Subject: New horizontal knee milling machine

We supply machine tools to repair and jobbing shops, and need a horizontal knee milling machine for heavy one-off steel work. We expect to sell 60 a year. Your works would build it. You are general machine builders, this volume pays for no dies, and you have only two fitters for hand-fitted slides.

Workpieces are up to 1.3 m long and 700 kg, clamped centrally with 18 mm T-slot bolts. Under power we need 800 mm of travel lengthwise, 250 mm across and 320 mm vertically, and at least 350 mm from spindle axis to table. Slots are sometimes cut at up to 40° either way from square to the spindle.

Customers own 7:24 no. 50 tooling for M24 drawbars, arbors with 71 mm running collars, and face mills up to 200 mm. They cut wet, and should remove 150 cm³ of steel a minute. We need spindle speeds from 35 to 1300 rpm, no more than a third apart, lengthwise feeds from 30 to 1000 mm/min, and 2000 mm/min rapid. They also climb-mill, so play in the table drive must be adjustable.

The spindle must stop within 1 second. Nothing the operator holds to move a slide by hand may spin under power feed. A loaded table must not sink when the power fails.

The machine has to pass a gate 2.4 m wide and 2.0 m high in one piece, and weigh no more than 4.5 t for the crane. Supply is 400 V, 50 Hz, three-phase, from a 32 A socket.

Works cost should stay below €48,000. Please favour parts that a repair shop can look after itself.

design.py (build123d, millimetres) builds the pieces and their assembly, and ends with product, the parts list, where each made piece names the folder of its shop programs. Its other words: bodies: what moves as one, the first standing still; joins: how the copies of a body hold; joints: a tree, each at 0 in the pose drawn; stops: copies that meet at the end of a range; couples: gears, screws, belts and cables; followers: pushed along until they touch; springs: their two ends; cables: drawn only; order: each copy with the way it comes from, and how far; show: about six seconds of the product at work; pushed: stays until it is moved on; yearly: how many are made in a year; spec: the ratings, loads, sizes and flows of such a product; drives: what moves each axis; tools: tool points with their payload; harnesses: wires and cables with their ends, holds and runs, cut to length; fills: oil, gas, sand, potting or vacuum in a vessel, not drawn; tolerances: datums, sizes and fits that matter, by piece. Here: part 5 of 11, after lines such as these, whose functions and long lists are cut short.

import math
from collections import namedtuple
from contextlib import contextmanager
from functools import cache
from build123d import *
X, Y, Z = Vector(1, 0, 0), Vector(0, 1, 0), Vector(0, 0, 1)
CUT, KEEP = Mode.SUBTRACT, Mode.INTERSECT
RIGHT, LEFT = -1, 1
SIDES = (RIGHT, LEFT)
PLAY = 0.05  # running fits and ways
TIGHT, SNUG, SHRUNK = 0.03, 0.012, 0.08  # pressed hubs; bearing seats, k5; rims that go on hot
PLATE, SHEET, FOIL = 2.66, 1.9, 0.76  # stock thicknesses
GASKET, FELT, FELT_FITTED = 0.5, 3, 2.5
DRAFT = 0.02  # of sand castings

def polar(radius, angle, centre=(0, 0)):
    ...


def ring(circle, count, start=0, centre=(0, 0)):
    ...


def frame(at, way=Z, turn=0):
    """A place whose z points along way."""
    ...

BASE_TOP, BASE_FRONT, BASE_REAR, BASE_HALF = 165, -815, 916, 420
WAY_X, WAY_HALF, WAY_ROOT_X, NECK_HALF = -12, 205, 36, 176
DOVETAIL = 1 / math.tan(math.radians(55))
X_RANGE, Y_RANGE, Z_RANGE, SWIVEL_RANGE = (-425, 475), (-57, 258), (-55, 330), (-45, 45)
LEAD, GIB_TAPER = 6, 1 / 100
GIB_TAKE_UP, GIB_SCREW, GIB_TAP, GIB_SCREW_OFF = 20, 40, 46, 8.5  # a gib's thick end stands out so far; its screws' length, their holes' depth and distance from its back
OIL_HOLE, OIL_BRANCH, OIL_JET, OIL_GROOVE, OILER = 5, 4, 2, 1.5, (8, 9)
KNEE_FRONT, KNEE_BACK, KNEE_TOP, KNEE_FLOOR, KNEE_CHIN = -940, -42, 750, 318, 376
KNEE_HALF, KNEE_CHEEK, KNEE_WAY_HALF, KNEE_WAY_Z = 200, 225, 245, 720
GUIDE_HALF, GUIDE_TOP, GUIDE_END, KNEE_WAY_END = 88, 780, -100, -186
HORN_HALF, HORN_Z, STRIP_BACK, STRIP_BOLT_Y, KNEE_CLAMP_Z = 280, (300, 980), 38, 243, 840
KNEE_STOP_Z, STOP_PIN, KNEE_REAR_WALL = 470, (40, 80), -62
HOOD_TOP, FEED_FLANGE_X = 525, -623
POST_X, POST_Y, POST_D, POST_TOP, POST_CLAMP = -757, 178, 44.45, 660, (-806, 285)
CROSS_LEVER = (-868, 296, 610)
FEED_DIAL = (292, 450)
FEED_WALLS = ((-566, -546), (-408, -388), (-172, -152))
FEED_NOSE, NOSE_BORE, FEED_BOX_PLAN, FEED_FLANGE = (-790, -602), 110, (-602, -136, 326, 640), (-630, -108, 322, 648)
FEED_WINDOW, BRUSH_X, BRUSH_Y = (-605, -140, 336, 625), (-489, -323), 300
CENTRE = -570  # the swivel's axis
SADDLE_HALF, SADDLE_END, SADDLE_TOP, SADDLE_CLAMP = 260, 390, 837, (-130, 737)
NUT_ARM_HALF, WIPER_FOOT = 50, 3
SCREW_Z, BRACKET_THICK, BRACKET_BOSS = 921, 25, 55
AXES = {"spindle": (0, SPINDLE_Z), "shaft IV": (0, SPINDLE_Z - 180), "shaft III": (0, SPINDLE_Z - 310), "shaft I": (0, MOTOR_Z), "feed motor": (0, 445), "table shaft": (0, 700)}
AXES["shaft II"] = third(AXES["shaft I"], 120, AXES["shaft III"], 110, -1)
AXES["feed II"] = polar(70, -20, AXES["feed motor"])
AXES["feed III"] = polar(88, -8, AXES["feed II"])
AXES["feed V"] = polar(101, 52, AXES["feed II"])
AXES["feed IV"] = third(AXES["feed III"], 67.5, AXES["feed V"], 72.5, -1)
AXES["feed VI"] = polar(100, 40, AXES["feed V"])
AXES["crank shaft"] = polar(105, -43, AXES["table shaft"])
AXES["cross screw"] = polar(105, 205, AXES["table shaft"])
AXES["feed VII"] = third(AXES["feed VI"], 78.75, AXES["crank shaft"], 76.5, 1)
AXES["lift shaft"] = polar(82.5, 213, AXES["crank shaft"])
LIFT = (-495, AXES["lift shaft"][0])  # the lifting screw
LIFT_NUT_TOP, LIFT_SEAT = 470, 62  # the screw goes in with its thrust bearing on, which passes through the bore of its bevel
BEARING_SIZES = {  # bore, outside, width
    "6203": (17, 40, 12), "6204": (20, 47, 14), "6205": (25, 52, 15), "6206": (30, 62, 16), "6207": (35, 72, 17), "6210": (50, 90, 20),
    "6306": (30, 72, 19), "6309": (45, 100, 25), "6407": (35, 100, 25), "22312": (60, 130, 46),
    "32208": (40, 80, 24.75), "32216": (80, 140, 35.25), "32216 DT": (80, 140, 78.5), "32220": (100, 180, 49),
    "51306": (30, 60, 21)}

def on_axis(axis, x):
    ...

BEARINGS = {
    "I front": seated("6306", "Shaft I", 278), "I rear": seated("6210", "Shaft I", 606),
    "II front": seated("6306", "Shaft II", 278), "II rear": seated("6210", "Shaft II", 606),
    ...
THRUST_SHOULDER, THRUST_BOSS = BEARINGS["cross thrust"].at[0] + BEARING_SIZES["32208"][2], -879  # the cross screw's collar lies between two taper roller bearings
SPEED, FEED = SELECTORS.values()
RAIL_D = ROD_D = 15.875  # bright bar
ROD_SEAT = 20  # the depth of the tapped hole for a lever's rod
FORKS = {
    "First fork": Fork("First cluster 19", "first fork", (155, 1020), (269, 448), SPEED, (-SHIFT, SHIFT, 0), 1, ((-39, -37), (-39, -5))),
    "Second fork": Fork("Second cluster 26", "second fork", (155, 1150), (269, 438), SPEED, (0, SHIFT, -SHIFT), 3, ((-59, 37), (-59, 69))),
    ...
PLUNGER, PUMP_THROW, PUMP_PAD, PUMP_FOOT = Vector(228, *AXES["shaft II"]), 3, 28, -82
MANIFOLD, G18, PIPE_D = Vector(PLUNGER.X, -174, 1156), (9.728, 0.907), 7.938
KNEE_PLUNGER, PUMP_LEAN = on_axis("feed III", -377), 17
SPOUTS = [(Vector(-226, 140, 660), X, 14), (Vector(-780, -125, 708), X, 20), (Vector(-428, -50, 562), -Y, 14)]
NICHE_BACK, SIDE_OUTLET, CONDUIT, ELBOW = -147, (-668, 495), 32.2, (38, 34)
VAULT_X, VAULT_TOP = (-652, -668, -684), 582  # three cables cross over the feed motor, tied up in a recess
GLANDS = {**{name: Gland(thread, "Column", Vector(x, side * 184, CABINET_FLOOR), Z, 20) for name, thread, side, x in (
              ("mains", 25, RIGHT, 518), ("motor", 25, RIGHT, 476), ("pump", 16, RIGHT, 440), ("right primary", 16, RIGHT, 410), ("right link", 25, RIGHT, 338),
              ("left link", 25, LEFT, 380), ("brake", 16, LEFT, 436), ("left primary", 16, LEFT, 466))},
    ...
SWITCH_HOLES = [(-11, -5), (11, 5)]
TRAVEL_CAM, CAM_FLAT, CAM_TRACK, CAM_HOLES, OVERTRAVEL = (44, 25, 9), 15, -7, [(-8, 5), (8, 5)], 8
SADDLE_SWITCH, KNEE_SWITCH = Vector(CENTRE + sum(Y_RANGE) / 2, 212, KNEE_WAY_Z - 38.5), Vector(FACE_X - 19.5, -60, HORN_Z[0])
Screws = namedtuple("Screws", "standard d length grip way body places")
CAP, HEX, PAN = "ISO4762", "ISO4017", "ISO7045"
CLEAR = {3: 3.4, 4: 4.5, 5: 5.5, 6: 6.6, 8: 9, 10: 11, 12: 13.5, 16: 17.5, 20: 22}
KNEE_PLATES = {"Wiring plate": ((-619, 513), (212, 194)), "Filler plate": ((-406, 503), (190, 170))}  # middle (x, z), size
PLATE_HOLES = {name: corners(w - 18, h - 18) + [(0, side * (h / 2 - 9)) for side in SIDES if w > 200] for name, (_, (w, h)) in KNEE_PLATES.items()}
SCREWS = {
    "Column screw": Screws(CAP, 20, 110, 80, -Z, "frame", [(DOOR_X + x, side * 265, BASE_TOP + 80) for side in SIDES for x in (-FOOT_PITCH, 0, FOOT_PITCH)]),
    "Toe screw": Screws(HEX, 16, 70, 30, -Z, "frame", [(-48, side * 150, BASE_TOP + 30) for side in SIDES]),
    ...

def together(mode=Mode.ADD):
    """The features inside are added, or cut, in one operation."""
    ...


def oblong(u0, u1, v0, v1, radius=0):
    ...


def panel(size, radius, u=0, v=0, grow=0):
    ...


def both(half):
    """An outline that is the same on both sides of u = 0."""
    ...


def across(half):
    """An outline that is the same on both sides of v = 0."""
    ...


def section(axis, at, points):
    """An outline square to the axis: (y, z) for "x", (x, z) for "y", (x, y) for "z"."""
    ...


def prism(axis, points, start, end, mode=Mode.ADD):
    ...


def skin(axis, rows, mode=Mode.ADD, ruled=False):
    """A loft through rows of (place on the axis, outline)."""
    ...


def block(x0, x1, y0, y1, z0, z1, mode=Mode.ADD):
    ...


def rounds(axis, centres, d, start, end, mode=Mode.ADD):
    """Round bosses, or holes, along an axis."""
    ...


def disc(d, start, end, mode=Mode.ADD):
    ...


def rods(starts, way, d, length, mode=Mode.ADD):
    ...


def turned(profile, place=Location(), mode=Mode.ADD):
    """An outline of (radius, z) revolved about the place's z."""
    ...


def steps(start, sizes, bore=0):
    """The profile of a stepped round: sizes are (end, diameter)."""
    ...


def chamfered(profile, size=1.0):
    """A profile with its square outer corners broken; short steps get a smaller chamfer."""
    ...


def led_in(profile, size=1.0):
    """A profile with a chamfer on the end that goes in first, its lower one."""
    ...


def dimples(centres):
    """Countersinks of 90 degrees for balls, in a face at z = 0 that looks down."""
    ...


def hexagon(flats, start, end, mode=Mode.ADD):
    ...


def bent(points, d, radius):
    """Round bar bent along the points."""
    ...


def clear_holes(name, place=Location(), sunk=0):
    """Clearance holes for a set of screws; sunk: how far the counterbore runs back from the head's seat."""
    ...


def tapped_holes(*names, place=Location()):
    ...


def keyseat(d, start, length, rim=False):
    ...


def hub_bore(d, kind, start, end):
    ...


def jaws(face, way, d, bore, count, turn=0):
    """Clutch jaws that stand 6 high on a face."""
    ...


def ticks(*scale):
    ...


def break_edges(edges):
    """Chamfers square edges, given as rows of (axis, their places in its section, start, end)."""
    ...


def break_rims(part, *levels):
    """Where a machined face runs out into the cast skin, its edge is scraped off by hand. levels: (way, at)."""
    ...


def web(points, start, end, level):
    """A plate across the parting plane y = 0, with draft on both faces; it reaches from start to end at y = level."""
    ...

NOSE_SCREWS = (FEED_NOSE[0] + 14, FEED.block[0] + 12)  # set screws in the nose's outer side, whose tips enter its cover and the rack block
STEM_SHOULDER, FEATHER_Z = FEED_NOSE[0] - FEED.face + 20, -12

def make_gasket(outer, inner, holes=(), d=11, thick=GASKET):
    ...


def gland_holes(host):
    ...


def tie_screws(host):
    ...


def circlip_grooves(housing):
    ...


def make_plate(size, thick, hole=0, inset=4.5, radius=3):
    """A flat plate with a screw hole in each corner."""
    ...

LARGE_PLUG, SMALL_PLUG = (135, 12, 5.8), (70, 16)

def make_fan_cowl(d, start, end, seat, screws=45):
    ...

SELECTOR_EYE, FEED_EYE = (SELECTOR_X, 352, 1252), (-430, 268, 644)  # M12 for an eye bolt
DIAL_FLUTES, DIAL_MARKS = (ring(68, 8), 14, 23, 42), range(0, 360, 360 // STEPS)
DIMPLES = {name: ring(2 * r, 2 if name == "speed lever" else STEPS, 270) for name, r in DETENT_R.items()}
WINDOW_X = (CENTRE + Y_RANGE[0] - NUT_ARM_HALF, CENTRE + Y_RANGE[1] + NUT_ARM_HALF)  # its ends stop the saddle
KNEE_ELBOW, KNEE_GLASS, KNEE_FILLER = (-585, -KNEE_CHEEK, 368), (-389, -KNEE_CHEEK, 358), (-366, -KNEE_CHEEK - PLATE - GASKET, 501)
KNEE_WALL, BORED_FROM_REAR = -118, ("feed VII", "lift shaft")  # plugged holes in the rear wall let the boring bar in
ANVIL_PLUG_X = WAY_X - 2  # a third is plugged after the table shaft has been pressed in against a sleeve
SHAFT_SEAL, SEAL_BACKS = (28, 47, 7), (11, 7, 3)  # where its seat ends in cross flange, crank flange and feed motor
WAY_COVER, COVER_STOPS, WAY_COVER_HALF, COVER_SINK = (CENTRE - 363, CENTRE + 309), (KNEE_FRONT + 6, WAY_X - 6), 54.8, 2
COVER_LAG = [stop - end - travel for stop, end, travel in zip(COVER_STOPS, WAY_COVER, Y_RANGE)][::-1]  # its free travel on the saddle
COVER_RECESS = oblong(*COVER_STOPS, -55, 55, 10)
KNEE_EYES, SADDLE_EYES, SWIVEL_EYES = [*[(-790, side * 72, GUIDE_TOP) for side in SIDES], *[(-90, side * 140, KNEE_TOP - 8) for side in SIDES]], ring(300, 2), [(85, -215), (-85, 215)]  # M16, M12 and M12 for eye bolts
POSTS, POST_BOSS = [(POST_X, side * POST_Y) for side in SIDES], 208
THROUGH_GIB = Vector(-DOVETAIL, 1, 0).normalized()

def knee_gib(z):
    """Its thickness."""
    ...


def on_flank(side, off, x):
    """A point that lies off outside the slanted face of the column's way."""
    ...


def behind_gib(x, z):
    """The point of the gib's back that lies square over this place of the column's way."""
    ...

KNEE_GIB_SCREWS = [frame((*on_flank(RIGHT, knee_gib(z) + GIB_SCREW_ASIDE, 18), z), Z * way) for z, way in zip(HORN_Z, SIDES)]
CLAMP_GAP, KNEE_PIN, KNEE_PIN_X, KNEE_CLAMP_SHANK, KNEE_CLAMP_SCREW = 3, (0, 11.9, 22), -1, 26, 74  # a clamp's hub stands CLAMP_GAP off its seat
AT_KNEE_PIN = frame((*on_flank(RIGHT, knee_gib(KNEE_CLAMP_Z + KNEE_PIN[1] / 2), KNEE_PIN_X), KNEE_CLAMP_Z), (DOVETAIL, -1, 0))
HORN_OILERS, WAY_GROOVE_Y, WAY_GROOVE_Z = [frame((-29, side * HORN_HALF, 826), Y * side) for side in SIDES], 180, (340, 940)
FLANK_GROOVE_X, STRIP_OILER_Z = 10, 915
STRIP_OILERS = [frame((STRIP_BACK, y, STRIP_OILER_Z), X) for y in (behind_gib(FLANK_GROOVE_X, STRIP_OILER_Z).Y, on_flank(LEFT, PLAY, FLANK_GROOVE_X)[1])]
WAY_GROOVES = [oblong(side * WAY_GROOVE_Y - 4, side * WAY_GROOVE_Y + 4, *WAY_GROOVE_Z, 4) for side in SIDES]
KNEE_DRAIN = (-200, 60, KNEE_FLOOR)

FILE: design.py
@cache
def knee_rooms():
    """The cores: motor bay, clutch room, and the main room with its deck and bearing lugs."""
    roof = [(182, 725, 10), (62, 725), (62, 764, 10), (-62, 764, 10), (-62, 725), (-182, 725, 10)]
    with BuildPart() as rooms:
        prism("x", [(-197, 336, 10), (205, 336, 10), (205, 630), (182, 655), *roof, (-182, 690), (-197, 650)], -605, -136)
        with together(CUT):
            prism("z", [(-606, -230), (-360, -230), (-360, -36), (-455, -36), (-455, 46), (-606, 46)], 585, 607)
            rounds("z", [LIFT], 80, 567, 640)
            # The knee hangs on that boss. A thick frame round it and the lift pinion stands on three webs, which run down to the floor.
            block(-606, -455, -87, 78, 571, 611)
            block(-456, -409, 46, 78, 571, 611)
            block(-606, -455, -87, -65, 330, 590)
            block(-606, -570, -66, -36, 330, 590)
            prism("x", [(-37, 484), (-37, 590), (60, 590), (60, 530)], -606, -570)
            block(-530, -460, -66, -36, 330, 522)
            prism("y", [(-442, 330), (-400, 330), (-400, 550), (-410, 550), (-424, 522), (-442, 522)], -12, 28)
            prism("y", [(-606, 607), (-606, 640), (LIFT[0], 640), (LIFT[0], 607)], -8, 24)
            rounds("z", [LIFT], 124, 330, 522)
            prism("x", [(-45, 607), (-45, 545, 30), (40, 545, 20), (125, 606, 25), (95, 680, 25), (20, 632)], -410, -360)
            block(-606, -520, -230, -135, 330, 590)
            pad = KNEE_PLUNGER[0] + PLUNGER.Y - PUMP_PAD
            prism("x", [(42, 330), (101, 330), (95, 359), (75, 423, 8), (46, 416, 8)], pad, pad + 24)  # carries the oil pump
        with together():
            prism("x", [(-182, 607, 10), (182, 607, 10), *roof], -780, -600)
            prism("x", [(-182, 590, 10), (-55, 566), (55, 566), (100, 533), (KNEE_CHEEK, 533), (KNEE_CHEEK, 655), (182, 655), *roof], -906, -800)
            prism("x", both([(172, 290), (172, 500, 10), (108, 515), (50, 550)]), KNEE_FRONT, -812)
            prism("x", both([(129, 290), (129, 510), (108, 515), (50, 550)]), -813, FEED_FLANGE_X)
            prism("x", [(-172, 490), (-172, 564, 10), (-100, 552, 10), (-40, 540), (-108, 490)], -906, -804)
            rounds("x", [AXES["feed motor"]], 256, -705, FEED_FLANGE_X)
            prism("x", both([(100, 500), (100, 530), (45, VAULT_TOP)]), VAULT_X[2] - 12, VAULT_X[0] + 12)
            prism("y", oblong(*FEED_WINDOW, 3), 195, KNEE_CHEEK)
            prism("y", oblong(*WINDOW_X, 613, 715, 8), -KNEE_CHEEK, -175)
            prism("y", oblong(-485, -328, 436, 570, 20), -KNEE_CHEEK, -190)
            prism("y", oblong(-708, -532, 434, 593, 15), -KNEE_CHEEK, NICHE_BACK)  # the dry niche for the wiring
            prism("y", oblong(-685, -545, 346, 450, 15), -205, NICHE_BACK)
            block(-685, -645, -160, -120, 346, 480)
            prism("y", oblong(-118, -62, 336, 660, 15), -182, 182)
            rounds("z", [(-90, side * 100) for side in SIDES], 45, 310, 340)
            prism("y", oblong(-784, -724, 410, 588, 14), -206, -115)  # round the posts
            prism("y", oblong(-784, -724, 410, 480, 14), 115, 184)
            prism("x", oblong(140, 153, 520, 541, 6), -815, -784)  # the oil's way from the clutch room back to the sump
            prism("x", oblong(122, 152, 520, 540, 8), -790, -600)
            rounds("y", [SIDE_OUTLET], 30, 100, KNEE_HALF)
        with together(CUT):
            for lug in (*ROD_GUIDES, SPRING_LUG):
                prism("y", oblong(-912, -877, 555, 603, 4), *lug)
            rounds("x", [AXES["cross screw"]], 104, -912, THRUST_BOSS)
            prism("y", [(-720, 607), (-640, 640), (-599, 640), (-599, 607)], -8, 24)  # the rib from the lifting screw's boss runs out over the motor bay
            block(-623, -599, -87, 78, 600, 611)
            rods([ROCKER], -Z, 30, 15)
            rods([GLANDS["lever"].at], Z, 30, 20)
            prism("x", oblong(126, 200, 646, 740, 12), -240, SPOUTS[0][0].X)
            prism("y", oblong(-440, -400, 550, 600, 10), SPOUTS[2][0].Y, -36)
            prism("y", oblong(KNEE_FILLER[0] - 25, -300, KNEE_FILLER[2] - 25, KNEE_FILLER[2] + 25, 20), -KNEE_CHEEK, -197)
        rounds("x", [AXES["crank shaft"]], 58, -630, -410)  # the boring bar's way past the frame
    return rooms.part


def knee_casting():
    cheek = [(-848, 690, 20), (-848, KNEE_CHIN + 30, 150), (-690, KNEE_CHIN + 30), (-690, KNEE_FLOOR), (-280, KNEE_FLOOR), (-280, 613), (WINDOW_X[0], 613), (WINDOW_X[0], 690)]
    with BuildPart() as knee:
        prism("y", [(KNEE_FRONT, KNEE_WAY_Z), (KNEE_FRONT, HOOD_TOP), (KNEE_FRONT + 22, HOOD_TOP), (KNEE_FRONT + 22, KNEE_CHIN), (-690, KNEE_CHIN), (-690, KNEE_FLOOR), (KNEE_BACK, KNEE_FLOOR), (KNEE_BACK, KNEE_TOP - 8), (-200, KNEE_TOP - 8), (-200, KNEE_WAY_Z)], -KNEE_HALF, KNEE_HALF)
        with BuildPart() as swell:
            skin("y", [(-KNEE_HALF, [(-870, 694, 30), (-870, KNEE_CHIN + 10, 170), (-690, KNEE_CHIN + 10), *cheek[3:7], (WINDOW_X[0], 694)]), (-KNEE_CHEEK, cheek)])
            fillet([e for e in swell.edges().group_by(Axis.Y)[0] if e.center().X < -780], 12)
        with together():
            prism("y", oblong(-281, -84, KNEE_FLOOR, 668), -215, -190)
            prism("y", oblong(-640, -100, KNEE_FLOOR, 660), 190, KNEE_CHEEK)
            block(POST_X - 24, POST_X + 40, 190, 222, KNEE_CHIN, 690)
            block(POST_X - 24, POST_X + 24, -POST_BOSS, POST_BOSS, 680, KNEE_WAY_Z)
            block(POST_X - 50, -690, -KNEE_CHEEK, KNEE_CHEEK, KNEE_CHIN, KNEE_CHIN + 24)
            block(FEED_FLANGE_X, -605, -70, 70, 305, 330)
            prism("y", oblong(SADDLE_SWITCH.X - 18, SADDLE_SWITCH.X + 18, 650, SADDLE_SWITCH.Z + 9, 3), 190, SADDLE_SWITCH.Y)
            block(KNEE_FRONT, KNEE_WAY_END, -KNEE_WAY_HALF, KNEE_WAY_HALF, KNEE_WAY_Z, KNEE_TOP)
            block(KNEE_FRONT, GUIDE_END, -GUIDE_HALF, GUIDE_HALF, KNEE_WAY_Z, GUIDE_TOP)
            prism("x", both([(HORN_HALF, HORN_Z[0]), (HORN_HALF, HORN_Z[1]), (160, HORN_Z[1]), (160, GUIDE_TOP, 25)]), KNEE_BACK, WAY_X)
        add(knee_rooms(), mode=CUT)
        prism("z", oblong(CENTRE + Y_RANGE[0] - 26, CENTRE + Y_RANGE[1] + 26, -42, 42, 30), 760, GUIDE_TOP, CUT)  # for the centre shaft
        rounds("z", [LIFT], 106, KNEE_FLOOR, 530, CUT)
    return knee.part


KNEE_EDGES = [("x", both([(KNEE_WAY_HALF, KNEE_WAY_Z), (KNEE_WAY_HALF, KNEE_TOP)]), KNEE_FRONT, KNEE_WAY_END), ("x", both([(GUIDE_HALF, GUIDE_TOP)]), KNEE_FRONT, GUIDE_END),
              ("z", across([(WAY_X, HORN_HALF)]), *HORN_Z), ("z", across([(KNEE_FRONT, KNEE_HALF)]), HOOD_TOP, KNEE_WAY_Z - 5), ("y", [(x, GUIDE_TOP) for x in (KNEE_FRONT, GUIDE_END)], -GUIDE_HALF, GUIDE_HALF),
              *[("y", [(x, KNEE_TOP) for x in (KNEE_FRONT, KNEE_WAY_END)], side * (GUIDE_HALF + 5), side * KNEE_WAY_HALF) for side in SIDES]]


def make_knee():
    with BuildPart() as knee:
        add(knee_casting())
        break_rims(knee, (-X, KNEE_FRONT), (Y, KNEE_CHEEK))
        with together(CUT):
            block(WAY_X - PLAY, WAY_X, -WAY_HALF - 11, WAY_HALF + 1, *HORN_Z)
            rounds("z", POSTS, 47, KNEE_CHIN, 724)
            for d, low, high in ((60, 567, 588), (30, 588, 640)):
                rounds("z", [LIFT], d, low, high)
            seats = {"feed motor": [(180, FEED_FLANGE_X, FEED_FLANGE_X + 4.5), (60, FEED_FLANGE_X + 4.5, -604)],  # IEC 100 B5
                     "feed VII": [(52, -801, -604)],
                     "crank shaft": [(62, KNEE_FRONT, -783), (54, -783, -778), (52, -411, -359)],
                     "table shaft": [(124, KNEE_FRONT, KNEE_FRONT + 12), (72, KNEE_FRONT + 12, -905), (62, -801, -783), (54, -783, -778), (47, -137, -120), (38, -120, WAY_X),
                                     (SMALL_PLUG[0], ANVIL_PLUG_X - SMALL_PLUG[1], WAY_X)],
                     "cross screw": [(80, KNEE_FRONT, THRUST_SHOULDER), (73, THRUST_SHOULDER, THRUST_BOSS), (72, -801, -782), (62, -782, -778)],
                     "lift shaft": [(52, -411, -359)]}
            for axis, bores in seats.items():
                for d, start, end in bores:
                    rounds("x", [AXES[axis]], d, start, end)
            for d, start, end in ((SMALL_PLUG[0], KNEE_WALL - 20, KNEE_WALL), (SMALL_PLUG[0] + 2, KNEE_WALL + 20, WAY_X)):
                rounds("x", [AXES[axis] for axis in BORED_FROM_REAR], d, start, end)
        with together(CUT):
            circlip_grooves("Knee")
            rods([KNEE_ELBOW], Y, 32, 25)
            rounds("y", [SHIFT_ROD], 22, ROCKER.Y - 6 - SHIFT_SPRING[2], ROD_GUIDES[-1][1])
            rods([ROCKER], -Z, 12 - 0.02, 30)
            rods([KNEE_GLASS], Y, 30, 35)
            rods([KNEE_FILLER], Y, 27, 35)
            rounds("x", [(0, KNEE_STOP_Z)], STOP_PIN[0] - 2 * TIGHT, KNEE_REAR_WALL, WAY_X)
            rounds("x", [(-STRIP_BOLT_Y, KNEE_CLAMP_Z)], 16, KNEE_BACK, WAY_X)
            prism("z", COVER_RECESS, GUIDE_TOP - COVER_SINK, GUIDE_TOP)
            rods(KNEE_EYES, -Z, 16, 32)
            rods([KNEE_DRAIN], Z, 16, 20)
            for side, at, groove in zip(SIDES, HORN_OILERS, WAY_GROOVES):
                rods([at.position], -Y * side, OILER[0], OILER[1] + 1)
                rods([at.position], -Y * side, OIL_HOLE, HORN_HALF - WAY_GROOVE_Y + 4)
                rods([(WAY_X, side * WAY_GROOVE_Y, at.position.Z)], -X, OIL_BRANCH, WAY_X - at.position.X + 4)
                prism("x", groove, WAY_X - OIL_GROOVE, WAY_X)
            gland_holes("Knee")
            for mouth, way, thick in SPOUTS:
                rods([mouth], -way, G18[0], thick)
            tapped_holes("Knee switch screw", "Saddle switch screw", "Knee pump screw", "Knee manifold screw", "Terminal strip screw", "Knee earth screw", *tie_screws("Knee"))
            tapped_holes("Right strip bolt", "Left strip bolt", "Knee wiper screw", "Hood screw", "Feed motor bolt", "Feed housing screw", "Lever housing screw", "Wiring plate screw",
                         "Filler plate screw", "Cross flange screw", "Crank flange screw", "Shaft cover screw", "Post clamp screw")
        break_edges(KNEE_EDGES)
    return knee.part


def way_flank(side, off):
    """The two ends of a line that lies off outside the slanted face of the column's way."""
    return [on_flank(side, off, x) for x in (WAY_ROOT_X, WAY_X)]


def flank_groove(side):
    return [on_flank(side, off, FLANK_GROOVE_X + x) for off, x in ((-1, -4), (-1, 4), (OIL_GROOVE, 4), (OIL_GROOVE, -2))]


def make_knee_strip(side):
    """Bolted to the knee's back, it reaches behind the column's dovetail; the right one leaves room for the gib."""
    with BuildPart() as strip:
        skin("z", [(z, [(WAY_X, side * HORN_HALF), (STRIP_BACK - 4, side * HORN_HALF), (STRIP_BACK, side * (HORN_HALF - 4)), (STRIP_BACK, side * (NECK_HALF + off + 1)), *way_flank(side, off)])
                   for z in HORN_Z for off in [knee_gib(z) if side == RIGHT else PLAY]], ruled=True)
        clear_holes("Right strip bolt" if side == RIGHT else "Left strip bolt")
        rods([STRIP_OILERS[side == LEFT].position], -X, OILER[0], STRIP_BACK - WAY_X, CUT)
        if side == RIGHT:
            rounds("x", [(-STRIP_BOLT_Y, KNEE_CLAMP_Z)], CLEAR[16], WAY_X, STRIP_BACK, CUT)
            rounds("x", [(-STRIP_BOLT_Y, KNEE_CLAMP_Z)], KNEE_CLAMP_SHANK, 2, STRIP_BACK, CUT)
            rods([(AT_KNEE_PIN * Pos(0, 0, -1)).position], AT_KNEE_PIN.z_axis.direction, 12, KNEE_PIN[2] + 6, CUT)
            for at in KNEE_GIB_SCREWS:
                rods([at.position], -at.z_axis.direction, 10, GIB_TAP, CUT)
        else:
            prism("z", flank_groove(side), *WAY_GROOVE_Z, CUT)
    return strip.part


def make_knee_gib():
    """One of its oil holes lies before the strip's oiler at every setting."""
    with BuildPart() as gib:
        skin("z", [(z - HORN_Z[0], [*way_flank(RIGHT, PLAY), *way_flank(RIGHT, knee_gib(z))[::-1]]) for z in (HORN_Z[0], HORN_Z[1] + GIB_TAKE_UP)], ruled=True)
        prism("z", flank_groove(RIGHT), *GIB_GROOVE, CUT)
        rods([mouth - THROUGH_GIB for mouth in GIB_OIL_HOLES], THROUGH_GIB, OIL_HOLE, knee_gib(HORN_Z[1]), CUT)
    return gib.part


GIB_GROOVE = [z - HORN_Z[0] + GIB_TAKE_UP for z in WAY_GROOVE_Z]
GIB_OIL_HOLES = [behind_gib(FLANK_GROOVE_X, STRIP_OILER_Z + 9 * k) - Z * HORN_Z[0] for k in range(3)]  # drilled square to its back


def make_oiler():
    """DIN 3410 F: pressed in flush; the oil gun lifts its ball."""
    with BuildPart() as oiler:
        turned([(2, -OILER[1]), (OILER[0] / 2 - 0.5, -OILER[1]), (OILER[0] / 2, 1 - OILER[1]), (OILER[0] / 2, 0), (2, 0), (2, -1), (0, -0.2), (0, -4), (2, -4)])
    return oiler.part


def make_gib_screw(head):
    """Its head bears on the gib's end; one at each end sets and locks it."""
    with BuildPart() as screw:
        turned([(0, -GIB_SCREW), (4.2, -GIB_SCREW), (5, 1 - GIB_SCREW), (5, 0), (13, 0), (13, head, 1), (0, head)])
        block(-1, 1, -13, 13, head - 3, head, CUT)
    return screw.part


CAM_PROFILE = both([(TRAVEL_CAM[0] / 2, 0), (TRAVEL_CAM[0] / 2, TRAVEL_CAM[2] - 3), (CAM_FLAT, TRAVEL_CAM[2])])


def make_travel_cam():
    with BuildPart() as cam:
        prism("y", CAM_PROFILE, -TRAVEL_CAM[1] / 2, TRAVEL_CAM[1] / 2)
        for p in CAM_HOLES:
            turned(steps(0, [(3, CLEAR[6]), (TRAVEL_CAM[2], 12)]), Pos(p), CUT)
    return cam.part


def make_way_cover():
    """Lies flush in the knee's top, over the slot. The saddle's centre bush takes it along by a long hole, which stays under the saddle. The ends of its recess
    stop it while the saddle goes on, so that it still laps the slot by 24 at the rear and 37 at the front."""
    with BuildPart() as cover:
        prism("z", oblong(*WAY_COVER, -WAY_COVER_HALF, WAY_COVER_HALF, 11), 0, SHEET)
        prism("z", panel((COVER_LAG[1] - COVER_LAG[0], 0), 0, CENTRE - sum(COVER_LAG) / 2, 0, 22.2), 0, SHEET, CUT)
    return cover.part


def make_knee_felt():
    with BuildPart() as felt:
        block(-22, 0, -22, 22, 0, FELT)
        rounds("z", [(-14, y) for y in (-13, 13)], CLEAR[5], 0, FELT, CUT)
    return felt.part


def make_knee_wiper():
    with BuildPart() as wiper:
        prism("y", [(-22, FELT_FITTED), (-0.5, FELT_FITTED), (-0.5, 11), (-3, 11), (-6, 8), (-22, 8)], -22, 22)
        rounds("z", [(-14, y) for y in (-13, 13)], CLEAR[5], 0, 11, CUT)
    return wiper.part


def make_clamp_screw(thread, length, hub, high, shank=()):
    """A screw whose head is the hub of a hand lever; the rod goes in along x."""
    with BuildPart() as screw:
        turned([(0, -length), (thread / 2 - 2, -length), (thread / 2 - 2, 2 - length), (thread / 2, 4 - length), *(shank or [(thread / 2, 0)]), (hub / 2, 0), (hub / 2, high, 5), (0, high)])
        block(hub / 2 - 3, hub, -hub, hub, high - 26, high, CUT)
        rounds("x", [(0, high - 15)], 12, hub / 2 - 3 - ROD_SEAT, hub, CUT)
        turned([(0, high - 2.5), (2.5, high), (0, high)], mode=CUT)
    return screw.part


def knee_clamp_cone(radius):
    """Where the cone that touches the pin's end has this radius, from the hub's face."""
    end = (AT_KNEE_PIN * Pos(0, 0, KNEE_PIN[2])).position
    return (radius, end.X + (radius - end.Y - STRIP_BOLT_Y) / DOVETAIL - STRIP_BACK - CLAMP_GAP)


def make_knee_clamp_screw():
    radius = KNEE_CLAMP_SHANK / 2 - PLAY
    return make_clamp_screw(16, KNEE_CLAMP_SCREW, *LEVERS["knee clamp"][1:3], [knee_clamp_cone(8), knee_clamp_cone(radius), (radius, 0)])


# A lever on a clamp screw: where the hub's face is, the hub's diameter and height, and the rod's bends beyond the hub in the screw's own frame
Lever = namedtuple("Lever", "place hub high bends")
CLAMP_SCREW, SADDLE_BOSS = 70, SADDLE_END + 4
CLAMP_OILERS = [Pos(SADDLE_CLAMP[0], side * (SADDLE_END - 15), 786) for side in SIDES]
CLAMP_PIN = (0, 13.9, SADDLE_BOSS + CLAMP_GAP - CLAMP_SCREW - KNEE_WAY_HALF)
LEVERS = {
    "knee clamp": Lever(frame((STRIP_BACK + CLAMP_GAP, -STRIP_BOLT_Y, KNEE_CLAMP_Z), X, 250), 36, 34, [(75, 0, 0), (138, -62, 0)]),
    "right saddle clamp": Lever(frame((CENTRE + SADDLE_CLAMP[0], -SADDLE_BOSS - CLAMP_GAP, SADDLE_CLAMP[1]), -Y, 258), 36, 34, [(34, 0, 0), (76, 0, 26), (84, 0, 76)]),
    "left saddle clamp": Lever(frame((CENTRE + SADDLE_CLAMP[0], SADDLE_BOSS + CLAMP_GAP, SADDLE_CLAMP[1]), Y, 170), 36, 34, [(34, 0, 0), (76, 0, 26), (84, 0, 76)]),
    "post clamp": Lever(frame((POST_CLAMP[0], -POST_Y - 24, POST_CLAMP[1]), -Y, 158), 36, 34, [(278, 0, 0)]),
}


def lever_points(name):
    lever = LEVERS[name]
    return [(x, y, z + lever.high - 15) for x, y, z in [(lever.hub / 2 - 3, 0, 0), *lever.bends]]


def rod_end(place, points):
    return place * frame(points[-1], Vector(points[-1]) - Vector(points[-2]))


def hood_casting():
    """Covers the feed motor's fan."""
    def rim(wall):
        return [(KNEE_HALF - wall, HOOD_TOP - 0.5 - wall), (KNEE_HALF - wall, 360 + wall, 16 - wall), (108 - wall / 2, 360 + wall), (0, 268 + wall * 1.3, 135 - wall), (wall / 2 - 108, 360 + wall), (wall - KNEE_HALF, 360 + wall, 16 - wall), (wall - KNEE_HALF, HOOD_TOP - 0.5 - wall)]

    with BuildPart() as hood:
        prism("x", rim(0), KNEE_FRONT - 3, KNEE_FRONT + 22)
        prism("x", rim(7), KNEE_FRONT + 3, KNEE_FRONT + 22, CUT)
        rounds("x", [p[1:] for p in SCREWS["Hood screw"].places], 22, KNEE_FRONT, KNEE_FRONT + 22)
        block(KNEE_FRONT + 3, KNEE_FRONT + 22, -70, 70, HOOD_TOP - 10, HOOD_TOP, CUT)
    return hood.part


def make_hood():
    with BuildPart() as hood:
        add(hood_casting())
        clear_holes("Hood screw", sunk=10)
        tapped_holes("Hood plate screw")
    return hood.part


def make_filler_plate():
    middle, size = KNEE_PLATES["Filler plate"]
    with BuildPart() as plate:
        add(make_plate(size, PLATE, CLEAR[6], 9, 8))
        rounds("z", [(KNEE_FILLER[0] - middle[0], KNEE_FILLER[2] - middle[1])], 28, 0, PLATE, CUT)
    return plate.part


def make_plate_gasket(name):
    size = KNEE_PLATES[name][1]
    return make_gasket(panel(size, 8), panel(size, 36, grow=-16), PLATE_HOLES[name], CLEAR[6])


def make_wiring_plate():
    with BuildPart() as plate:
        prism("z", panel(KNEE_PLATES["Wiring plate"][1], 8), 0, PLATE)
        rounds("z", PLATE_HOLES["Wiring plate"], CLEAR[6], 0, PLATE, CUT)
    return plate.part


def make_filler_cap():
    with BuildPart() as cap:
        turned([(0, -16), (12.5, -16), (13.5, -15), (13.5, 0), (19, 0), (19, 11, 3), (0, 12)])
    return cap.part


FEED_MOTOR_ENTRY = (0, 133, 48)
FEED_MOTOR_BODY, FEED_MOTOR_LENGTH = 236, 291  # a short aluminium frame, 351 over its shaft, leaves 23 free between intake and hood


def make_feed_motor_housing():
    """IEC 100L B5: the flange's face at z = 0, the shaft along -z, the terminal box towards y."""
    cowl = FEED_MOTOR_BODY - 33
    with BuildPart() as housing:
        turned([(0, -4), (90, -4), (90, 0), (125, 0), (125, 13), (82, 13), (82, 44), (93, 50), (93, 60), (84, 60), (84, cowl), (92, cowl + 4), (92, FEED_MOTOR_BODY), (0, FEED_MOTOR_BODY)])
        prism("y", oblong(-52, 52, 62, 167, 6), 70, 150)
        rods([FEED_MOTOR_ENTRY], Z, 22, 14)
        rounds("z", ring(215, 4, 45), 15, 0, 13, CUT)
        disc(28.2, -4, FEED_MOTOR_BODY, CUT)
        disc(SHAFT_SEAL[1], -4, SEAL_BACKS[2], CUT)
        add([Rot(0, 0, 15 * k) * Pos(80, -1.5, 59) * Solid.make_box(18, 3, cowl - 64) for k in range(24)])
        add(make_fan_cowl(196, cowl, FEED_MOTOR_LENGTH, 184, 25))
    return housing.part


BRUSHES = [(x, AXES["feed VI"][1]) for x in BRUSH_X]


def feed_casting():
    """The feed gearbox: a lid on the knee's left side, three bearing walls that reach in, and the nose for the selector."""
    box = lambda wall: oblong(*[edge + wall * way for edge, way in zip(FEED_BOX_PLAN, (1, -1, 1, -1))], 30 - wall)
    front, back = FEED_NOSE
    with BuildPart() as housing:
        prism("y", box(0), KNEE_CHEEK + GASKET, 322)
        fillet(housing.edges().group_by(Axis.Y)[-1], 16)
        prism("y", oblong(*FEED_FLANGE, 16), KNEE_CHEEK + GASKET, KNEE_CHEEK + 14)
        turned([(0, front), (62, front, 5), (62, back, 8), (0, back)], frame((0, *FEED_DIAL), X))
        prism("y", box(12), KNEE_CHEEK, 310, CUT)
        with together():
            for wall in (FEED_WALLS[0], FEED_WALLS[2]):
                prism("x", [(315, 340), (230, 345), (118, 378, 20), (92, 510, 25), (172, 612, 25), (315, 612)], *wall)
            prism("x", [(125, 385), (49, 404, 14), (49, 438, 14), (115, 470)], *FEED_WALLS[0])
            prism("x", [(315, 340), (230, 345), (116, 384, 22), (130, 446, 22), (315, 385)], *FEED_WALLS[1])
            prism("y", oblong(-630, -598, 512, 620, 6), KNEE_CHEEK + 14, 258)
            rounds("y", BRUSHES, 26, BRUSH_Y, 312)
            rounds("z", [FEED_EYE[:2]], 30, FEED_EYE[2] - 32, FEED_EYE[2])
        rounds("x", [AXES["feed VI"]], 94, -622, FEED_WALLS[0][0] - 1, CUT)
        rounds("x", [AXES["feed VI"]], 64, *FEED_WALLS[0], CUT)
        prism("x", oblong(263, 303, 400, 494, 8), FEED.block[1], FEED_WALLS[0][1], CUT)  # for the racks
        rounds("x", [FEED_DIAL], NOSE_BORE - 8, front, FEED.block[1], CUT)
    return housing.part


def make_feed_housing():
    with BuildPart() as housing:
        add(feed_casting())
        with together(CUT):
            for b in BEARINGS.values():
                if b.housing == "Feed housing":
                    _, outside, width = BEARING_SIZES[b.code]
                    rounds("x", [b.at[1:]], outside, b.at[0] - 6, b.at[0] + width)
                    end = FEED_WALLS[2][1] if b.at[0] == FEED_WALLS[2][0] else b.at[0] + width + 2
                    rounds("x", [b.at[1:]], outside - 7, b.at[0], end)  # clears the inner ring; through the rear wall, a sleeve backs it while the shaft is pressed in
            circlip_grooves("Feed housing")
            rounds("x", [FORKS["Third fork"].rail], RAIL_D - TIGHT, -603, FEED_WALLS[1][1])
            rounds("x", [FORKS["Fourth fork"].rail], RAIL_D - TIGHT, FEED_WALLS[0][0], -135)
            rounds("x", [AXES["feed II"]], 16, *FEED_WALLS[0])
            rounds("x", [AXES["feed III"]], 24, *FEED_WALLS[1])
            gland_holes("Feed housing")
            rounds("x", [tuple(GLANDS["clutches"].at)[1:]], 12, *FEED_WALLS[0])
            rounds("x", [FEED_DIAL], NOSE_BORE, FEED_NOSE[0], FEED.block[1])
            rounds("y", [(x, FEED_DIAL[1]) for x in NOSE_SCREWS], 6, FEED_DIAL[0], FEED_DIAL[0] + 63)
            rounds("y", BRUSHES, 10, BRUSH_Y, BRUSH_Y + 14)
            rods([FEED_EYE], -Z, 12, 22)
            clear_holes("Feed housing screw")
    return housing.part


def make_brush():
    """A sprung gauze brush in an insulated holder, with a tab for its wire."""
    with BuildPart() as brush:
        turned(steps(-10, [(0, 10), (42, 12), (BRUSH_Y - AXES["feed VI"][0] - 46, 5)]))
        hexagon(17, 0, 6)
        block(5, 16, -3.15, 3.15, 14, 14.8)
    return brush.part


def make_clutch_plates():
    """A plate clutch's pack of outer plates, with four lugs."""
    with BuildPart() as plates:
        disc(76, 12, 27)
        for u, v in ((43, 6.95), (6.95, 43)):
            block(-u, u, -v, v, 12, 27)
        disc(50.1, 12, 27, CUT)
    return plates.part


def make_plate_clutch(engaged):
    """Magnet, hub and armature, on the shaft's spline; when engaged, the outer plates are one with them."""
    with BuildPart() as clutch:
        turned(steps(10.1, [(11.9, 74), (27.1, 52 if engaged else 50), (28, 74), (51, 92), (52, 88), (58, 92)]))
        if engaged:
            add(make_clutch_plates())
        hub_bore(25, "spline", 10, 58)
    return clutch.part


def make_clutch_cup():
    """Sits on the gear's hub; its slots take the lugs of the outer plates."""
    with BuildPart() as cup:
        turned(chamfered([(17.5 - TIGHT / 2, 0), (23, 0), (23, 2), (44, 2), (44, 27), (38.5, 27), (38.5, 10), (17.5 - TIGHT / 2, 10)], 0.5))
        for u, v in ((45, 7), (7, 45)):
            block(-u, u, -v, v, 11, 27, CUT)
    return cup.part


def make_feed_dial():
    """Eighteen marks, and as many dimples in its back; the knob's stem slides through it."""
    with BuildPart() as dial:
        turned([*steps(-28.5, [(-25.7, 35 - PLAY), (-24.1, 33), (0, 35 - PLAY)], 16)[:-1], (56, 0), (56, 22), (44, 58, 4), (26, 60), (26, 100), (20, 104), (20, 126), (8, 126)])
        ticks(56, 0, 1, DIAL_MARKS)
        dimples(DIMPLES["feed dial"])
        rounds("x", [(0, FEATHER_Z)], 4 - 0.02, 0, 18, CUT)
    return dial.part


def make_feed_knob():
    with BuildPart() as knob:
        turned([(0, 0), (24, 0), (26, 12), (41, 18, 3), (41, 40, 8), (0, 48)])
        rounds("z", ring(88, 10), 14, 10, 50, CUT)
        disc(12, 0, 22, CUT)
    return knob.part


# The lever's nose rides on a cam. Forward or back it climbs a ramp, and rod and rocker close the cross clutch; up or down it drops off the ridge, and the spring closes the lift clutch.
# One clutch backs off as the other closes. The ball on the lever's tail presses one of two switches, for the motor's direction.
LEVER_BALL, LEVER_TAIL, TAIL_ROOM, SWITCH_PAD = Vector(CROSS_LEVER) - Y * 12, 64, 40, 249
SHIFT_ROD, ROD_GUIDES, SPRING_LUG = (-892, 587), ((20, 50), (165, 195)), (-62, -25)  # x and z; from y to y
CLUTCH_GROOVE_X, ROCKER_Z, ROCKER_THICK = -856, 577, 19
ROCKER = Vector(CLUTCH_GROOVE_X, (AXES["cross screw"][0] + AXES["crank shaft"][0]) / 2, ROCKER_Z)
ROCKER_PINS = [Pos(CLUTCH_GROOVE_X, AXES[axis][0], AXES[axis][1] - 25.5 - 45) for axis in ("cross screw", "crank shaft")]
AT_SHIFT_CAM = Pos(LEVER_BALL - Y * (LEVER_TAIL + 4)) * Rot(-90, 0, 0)
AT_SHIFT_ROD = frame((SHIFT_ROD[0], ROCKER.Y + 6, SHIFT_ROD[1]), Y)
AT_LEVER_SWITCHES = [frame((LEVER_BALL.X, SWITCH_PAD, LEVER_BALL.Z), -Y, turn) * Pos(0, -27.1) for turn in (-45, 135)]
SHIFT_SPRING = (17.1, 21.5, 30)
SCREWS["Lever switch screw"] = Screws(CAP, 3, 16, 10, Y, "knee", [(at * Pos(*p, 10)).position for at in AT_LEVER_SWITCHES for p in SWITCH_HOLES])


def tapering(x0, x1, z0, z1, radius, by):
    return oblong(x0 - by, x1 + by, z0 - by, z1 + by, radius + by)


def lever_room(start):
    """The core, with a well for the switches' leads."""
    with BuildPart() as room:
        skin("y", [(y, tapering(-906, -815, 540, 646, 8, -DRAFT * abs(KNEE_HALF - 3 - y))) for y in (start, KNEE_HALF - 3, SWITCH_PAD)], ruled=True)
        skin("y", [(y, tapering(-904, -817, 542, 570, 7, DRAFT * (SWITCH_PAD - y))) for y in (SWITCH_PAD, LEVER_BALL.Y)])
    return room.part


def lever_casting(stock=0):
    """Parted at its joint face."""
    with BuildPart() as housing:
        skin("y", [(KNEE_HALF + 12, oblong(-920, -801, 527, 660, 12)), (CROSS_LEVER[1], oblong(-916, -805, 530, 648, 14))])
        fillet(housing.edges().group_by(Axis.Y)[-1], 6)
        skin("y", [(KNEE_HALF + y, tapering(-938, -783, 526, 662, 10, -DRAFT * y)) for y in (-stock, 12)])
        add(lever_room(KNEE_HALF - 30), mode=CUT)
    return housing.part


def make_lever_housing():
    """Closes the clutch room, and carries the ball of the lever for cross and vertical feed."""
    with BuildPart() as housing:
        add(lever_casting())
        turned(steps(SWITCH_PAD - LEVER_BALL.Y, [(-22, TAIL_ROOM), (-12.5, 26), (0, 36.1), (12, 48)]), frame(LEVER_BALL, Y), CUT)
        rods([(frame(LEVER_BALL, Y) * Pos(*GATE_PIN, 12)).position], -Y, 4, 14, CUT)
        clear_holes("Lever housing screw")
        tapped_holes("Lever switch screw")
    return housing.part


def make_shift_cam():
    """z = 0 is where the lever's nose stands in the middle dimple."""
    rod = (AT_SHIFT_CAM.inverse() * AT_SHIFT_ROD).position
    with BuildPart() as cam:
        prism("x", CAM_RIDGE, *CAM_SIDES)
        prism("y", CAM_RAMPS, -12, 12, CUT)
        disc(4.2, -2, 1, CUT)
        rounds("z", [(rod.X, rod.Y)], 14, -15, 0, CUT)
    return cam.part


CAM_SIDES, CAM_RIDGE = (-37.2, 19), [(-19, -15), (45, -15), (45, -1.1), (10, -1.1, 7.5), (2.9, 3.9), (-2.9, 3.9), (-10, -1.1, 7.5), (-19, -1.1)]
CAM_RAMPS = both([(14, 4.87), (3.6, 0.6, 5)])
ROCKER_OUTLINE = across([(12, 14), (11, 98, 10), (-11, 98, 10), (-12, 4, 5), (-27, 4, 5), (-31, 6), (-38.1, 6, 5.9)])


def make_shift_rod():
    end = AT_SHIFT_CAM.position.Y - AT_SHIFT_ROD.position.Y
    with BuildPart() as rod:
        turned(chamfered(steps(0, [(end - 15, 22 - PLAY), (end - 2, 14 + TIGHT)]), 0.5))
    return rod.part


def make_rocker():
    with BuildPart() as rocker:
        prism("z", ROCKER_OUTLINE, 0, ROCKER_THICK)
        rounds("z", [(0, at.position.Y - ROCKER.Y) for at in ROCKER_PINS], 12 - 0.02, 0, ROCKER_THICK, CUT)
        disc(12.03, 0, ROCKER_THICK, CUT)
    return rocker.part


LEVER_THROW, GATE_HALF, GLAND_HIGH = 12, 8.1, 30
GATE_REACH = 8 / math.cos(math.radians(LEVER_THROW)) + GLAND_HIGH * math.tan(math.radians(LEVER_THROW))
GATE = [oblong(-u, u, -v, v, GATE_HALF) for u, v in ((GATE_REACH, GATE_HALF), (GATE_HALF, GATE_REACH))]
GATE_PIN = (0, -27.5)  # a spring pin, drilled with the housing, keeps the gate upright


def gland_blank():
    with BuildPart() as gland:
        turned([(GATE_HALF, 0), (23, 0), (23, 4), (24, 5), (24, 12), (31, 12), (31, GLAND_HIGH, 4), (GATE_HALF, GLAND_HIGH)])
        Sphere(18 + PLAY, mode=CUT)
    return gland.part

def make_lever_gland():
    """Screws in over the ball. Its mouth is a cross-shaped gate: the lever goes one of four ways, and to another only through the middle."""
    with BuildPart() as gland:
        add(gland_blank())
        for slot in GATE:
            prism("z", slot, 0, GLAND_HIGH, CUT)
        for side in SIDES:
            block(side * 27.5, side * 32, -31, 31, 16, GLAND_HIGH, CUT)
        rounds("z", [GATE_PIN], 4, 12, GLAND_HIGH, CUT)
    return gland.part


def make_cross_lever():
    with BuildPart() as lever:
        turned([(0, -LEVER_TAIL - 4), (4, -LEVER_TAIL - 4, 3.95), (4, -56), (6, -52), *steps(0, [(0, 12), (176, 16), (190, 10)])[2:]])
        Sphere(18)
        with Locations((0, 0, SWITCH_PAD - 5 - LEVER_BALL.Y)):
            Sphere(12)
    return lever.part


def make_flange(name, axis, profile):
    """A bearing cover on the knee's front; z points to the operator."""
    with BuildPart() as flange:
        turned(profile)
        clear_holes(name, frame(on_axis(axis, KNEE_FRONT), -X), sunk=30)
    return flange.part


def seal_seat(back):
    return [(14.1, back), (SHAFT_SEAL[1] / 2, back), (SHAFT_SEAL[1] / 2, back - SHAFT_SEAL[2])]


def make_cross_flange():
    return make_flange("Cross flange screw", "cross screw", [*seal_seat(SEAL_BACKS[0]), (35, 4), (35, 0.75), (40, 0.75), (40, 0), (77, 0), (77, 18, 2), (48, 18), (46, 46, 2), (14.1, 46)])


def make_crank_flange():
    return make_flange("Crank flange screw", "crank shaft", [*seal_seat(SEAL_BACKS[1]), (26, 0), (26, -6), (31 - PLAY, -6), (31 - PLAY, 0), (49, 0), (49, 24, 2), (14.1, 24)])


def make_shaft_cover():
    return make_flange("Shaft cover screw", "table shaft", [(0, -10), (30, -10), (30, -13), (36 - PLAY, -13), (36 - PLAY, -12), (61.7, -12), (61.7, 0, 0.5), (0, 0)])


def make_dial(marks, bore=28):
    """Set to zero by hand, and held there by its set screw."""
    with BuildPart() as dial:
        turned([(bore / 2, 0), (38, 0), (38, 18, 1), (30, 18), (30, 31, 1), (bore / 2, 31)])
        ticks(38, 0, 1, [360 * k / marks for k in range(marks)])
        rounds("y", [(0, 24.5)], 6, 0, 31, CUT)
    return dial.part


WHEEL_R, HANDLE_R = 111, 104
HAND_RING, HAND_RINGS, HAND_SHIFT, HAND_SPRING, SPRING_SEAT, SPRING_RECESS = 15, (0, 43), 6.5, (27.8, 31.4, 20), 11.5, 32.5
HAND_JAWS = (HAND_RING, 1, 36.5, SPRING_RECESS - 2, 5)
HAND_BLANK = [*chamfered(steps(0, [(HAND_RING, 38 + PLAY)], 22), 0.4)[:-2], (SPRING_RECESS / 2, HAND_RING), (SPRING_RECESS / 2, SPRING_SEAT), (11, SPRING_SEAT)]


def drafted(points, low, parting, high):
    """A cast prism along z, widest at the parting."""
    for end in (low, high):
        if end != parting:
            extrude(section("z", parting, points), abs(end - parting), dir=Z * math.copysign(1, end - parting), taper=math.degrees(DRAFT))


def cast_boss(d, low, parting, high, at=(0, 0)):
    turned([(0, low), *[(d / 2 - DRAFT * abs(z - parting), z) for z in sorted({low, parting, high})], (0, high)], Pos(at))


def wheel_casting(hub, rim, weighted, stock=0):
    """Parted through its rim. Its handle is at y; the weighted one has one spoke and a filled sector, the other three spokes."""
    with BuildPart() as wheel:
        turned([(0, HAND_SHIFT - stock), (25 - 2 * stock / (rim - HAND_SHIFT), HAND_SHIFT - stock), (27, rim), (26 - stock / (hub - rim), hub + stock), (0, hub + stock)])
        spoke = [section("x", r, both([(7, rim + 3), (11, rim), (11 - deep / 3, rim - deep)])) for r, deep in ((20, 12), (WHEEL_R, 6))]
        add([Rot(0, 0, a) * loft(spoke, ruled=True, mode=Mode.PRIVATE) for a in ((270,) if weighted else (90, 210, 330))])
        if weighted:
            drafted([(0, 10), *[polar(WHEEL_R, a) for a in range(30, 151, 30)]], rim - 7, rim, rim + 3)
        cast_boss(28, rim - 13, rim, rim + 14, (0, HANDLE_R))
        with Locations((0, 0, rim)):
            Torus(WHEEL_R, 11.5)
    return wheel.part


def socket_wall(start, end):
    """A hub's bore: it holds one ring of jaws, and runs on the other and on the shaft."""
    shroud, floor = 19 + 1.5 * PLAY, HAND_RINGS[1]
    return [(shroud, start), (shroud, floor - HAND_RING - 2), (19, floor - HAND_RING), (19, floor), (11, floor), (11, end)]


def clutch_socket(depth):
    turned([(0, 0), *socket_wall(0, depth), (0, depth)], mode=CUT)


def make_handwheel(hub, rim, weighted):
    with BuildPart() as wheel:
        add(wheel_casting(hub - PLAY, rim, weighted))
        rounds("z", [(0, HANDLE_R)], 10, rim - 5, rim + 14, CUT)
        clutch_socket(hub)
    return wheel.part


def make_hand_clutch():
    """One is keyed on the shaft, one pressed into the hub; a spring parts them, so that wheels and crank stand still under power feed."""
    with BuildPart() as clutch:
        turned(HAND_BLANK)
        jaws(*HAND_JAWS)
        hub_bore(22, "key", 0, HAND_RING)
    return clutch.part


def make_handle(length):
    with BuildPart() as handle:
        turned([(0, -14), (5, -14), (5, 0), (9, 0), (7, 0.2 * length, 20), (12, 0.7 * length, 60), (9, length, 6), (0, length)])
    return handle.part


def make_wheel_cap():
    with BuildPart() as cap:
        turned([(4.5, 0), (17, 0), (17, 9, 3), (11, 14), (7.5, 14), (7.5, 5), (4.5, 5)])
    return cap.part


CRANK_REACH, CRANK_R, CRANK_SCREW, CRANK_PIN = 226, 280, 54, 148


def make_crank_hub():
    """A set screw that runs in a neck of the shaft keeps it on."""
    with BuildPart() as hub:
        turned([(0, HAND_SHIFT), (23, HAND_SHIFT), (23, 44), (27, 48), (27, 70, 4), (18, 80), (16, 170, 3), (0, 170)])
        clutch_socket(74)
        disc(22.2, 130, 170, CUT)
        rounds("y", [(0, CRANK_SCREW)], 6, 0, 28, CUT)
        rounds("x", [(0, CRANK_PIN)], 4, -20, 20, CUT)
    return hub.part


def make_crank_arm():
    with BuildPart() as arm:
        bent([(0, 0, 130), (0, 0, CRANK_REACH), (0, CRANK_R + 14, CRANK_REACH)], 22.225, 45)
        rounds("z", [(0, CRANK_R)], 20, CRANK_REACH + 8, CRANK_REACH + 12, CUT)
        rounds("z", [(0, CRANK_R)], 10, CRANK_REACH - 12, CRANK_REACH + 12, CUT)
        rounds("x", [(0, CRANK_PIN)], 4, -20, 20, CUT)
    return arm.part


AT_LIFTING_SCREW, LIFT_KEY = Pos(*LIFT, 525), 13


def make_lifting_screw():
    """Tr50x6; z = 0 is the underside of its collar."""
    with BuildPart() as screw:
        turned(chamfered(steps(-455, [(-10, 50), (0, 43), (12, LIFT_SEAT + 10), (40, LIFT_SEAT + SNUG), (42, 56), (63, 30), (115.2, 30 - PLAY), (130, 30)])))
        keyseat(LIFT_SEAT, LIFT_KEY, 25)
    return screw.part


PEDESTAL_HIGH = LIFT_NUT_TOP - 15 - BASE_TOP


def pedestal_profile(bore):
    """It is cast lying, on a core."""
    return [(bore, 0), (86, 0), (86, 20, 3), (50, 21, 8), (50, PEDESTAL_HIGH), (bore, PEDESTAL_HIGH)]


def make_pedestal():
    with BuildPart() as pedestal:
        turned(pedestal_profile(30))
        disc(68, PEDESTAL_HIGH - 78, PEDESTAL_HIGH, CUT)
        turned(oblong(58, 90, 18, 30), mode=CUT)
        clear_holes("Pedestal screw", Pos(*LIFT, BASE_TOP))
        tapped_holes("Lift nut screw", place=Pos(*LIFT, BASE_TOP))
    return pedestal.part


def oil_feed(d, z):
    """A ring groove round a bush, and a fine hole from it to the bore."""
    turned(oblong(d / 2 - 1, d / 2 + 1, z - 3, z + 3), mode=CUT)
    rounds("y", [(0, z)], OIL_JET, 0, d / 2, CUT)


def make_lead_nut(thread, body, flange, thick, length, screws, place, oiled=None):
    """A flanged bronze nut; z = 0 is the face that its flange bears with."""
    with BuildPart() as nut:
        turned(led_in(steps(-length, [(0, body - 2 * PLAY), (thick, flange)], thread)))
        clear_holes(screws, place, sunk=thick)
        if oiled:
            oil_feed(body, oiled)
    return nut.part


def make_cross_nut():
    return make_lead_nut(32, 44, 68, 8, 80, "Cross nut screw", AT_CROSS_NUT, NUT_OIL_Z)


def make_table_nut():
    return make_lead_nut(40, 56, 82, 10, 58, "Table nut screw", AT_TABLE_NUT, AT_TABLE_NUT.position.Y - NUT_OIL_Y)


AT_LIFT_NUT, AT_CROSS_NUT = Pos(*LIFT, LIFT_NUT_TOP - 15), frame(on_axis("cross screw", CENTRE - NUT_ARM_HALF), -X)
AT_TABLE_NUT = frame((CENTRE, 80, SCREW_Z), -Y)


def make_post():
    with BuildPart() as post:
        turned(led_in([(0, 0), (18 + TIGHT / 2, 0), (18 + TIGHT / 2, 26), (POST_D / 2, 26), (POST_D / 2, POST_TOP - BASE_TOP, 3), (0, POST_TOP - BASE_TOP)]))
    return post.part


def foot_casting(stock=0):
    with BuildPart() as foot:
        drafted([(44, 0, 32), (0, 76, 14), (-44, 0, 32), (0, -76, 14)], -stock, 0, 14)
        cast_boss(58, 14, 14, 26 + stock)
    return foot.part


def make_post_foot():
    with BuildPart() as foot:
        add(foot_casting())
        disc(36, 0, 26, CUT)
        rounds("z", [(0, y) for y in (-48, 48)], CLEAR[12], 0, 14, CUT)
    return foot.part


POST_LUG, POST_SLIT = (POST_CLAMP[0] - POST_X, POST_CLAMP[1] - KNEE_CHIN), (-58, -55)


def post_casting(side, stock=0):
    """Parted at y = 0."""
    plate = lambda front, back, half, radius: [(front, 0), (front + 1, -half, radius), (back - 1, -half, radius), (back, 0), (back - 1, half, radius), (front + 1, half, radius)]
    with BuildPart() as clamp:
        add([web(plate(-50, 66, 46, 6), -28, 8, 0), web(plate(-47, 63, 44, 8), -46, -20, 0)])
        disc(70, -130, -40)
        add(web(panel((200, 100), 0), -120 - stock, stock, 0) if stock else Pos(0, 0, -60) * Box(200, 100, 120, mode=Mode.PRIVATE), mode=KEEP)
        if side == RIGHT:
            skin("y", [(y, panel((50, 42), 14, POST_LUG[0] + 5, POST_LUG[1], -DRAFT * abs(y))) for y in (-24, 0, 24)], ruled=True)
    return clamp.part


def make_post_clamp(side):
    """Guides the knee on its post; the right one is slit, and a lever draws it shut."""
    with BuildPart() as clamp:
        add(post_casting(side))
        if side == RIGHT:
            block(-75, 0, -1.5, 1.5, -120, 0, CUT)
            block(-75, 0, -40, 40, *POST_SLIT, CUT)
            rounds("y", [POST_LUG], CLEAR[16], -35, 0, CUT)
            rounds("y", [POST_LUG], 16, 0, 35, CUT)
        disc(44.5, -120, 0, CUT)
        clear_holes("Post clamp screw", Pos(POST_X, side * POST_Y, KNEE_CHIN), sunk=35)
    return clamp.part


# ================================================================ saddle
def saddle_gib(x):
    """A point of its back, from the knee's guide."""
    return (x, -11 + GIB_TAPER * (x + SADDLE_HALF))


# The screw at the gib's thin end is sunk, so that it clears the knee's back however far the gib is taken up
SADDLE_GIB, SADDLE_GIB_ENDS, GIB_SINK = [saddle_gib(x) for x in (-SADDLE_HALF, SADDLE_HALF)], (-SADDLE_HALF - GIB_TAKE_UP, SADDLE_HALF - GIB_TAKE_UP - 9), GIB_TAKE_UP + 12
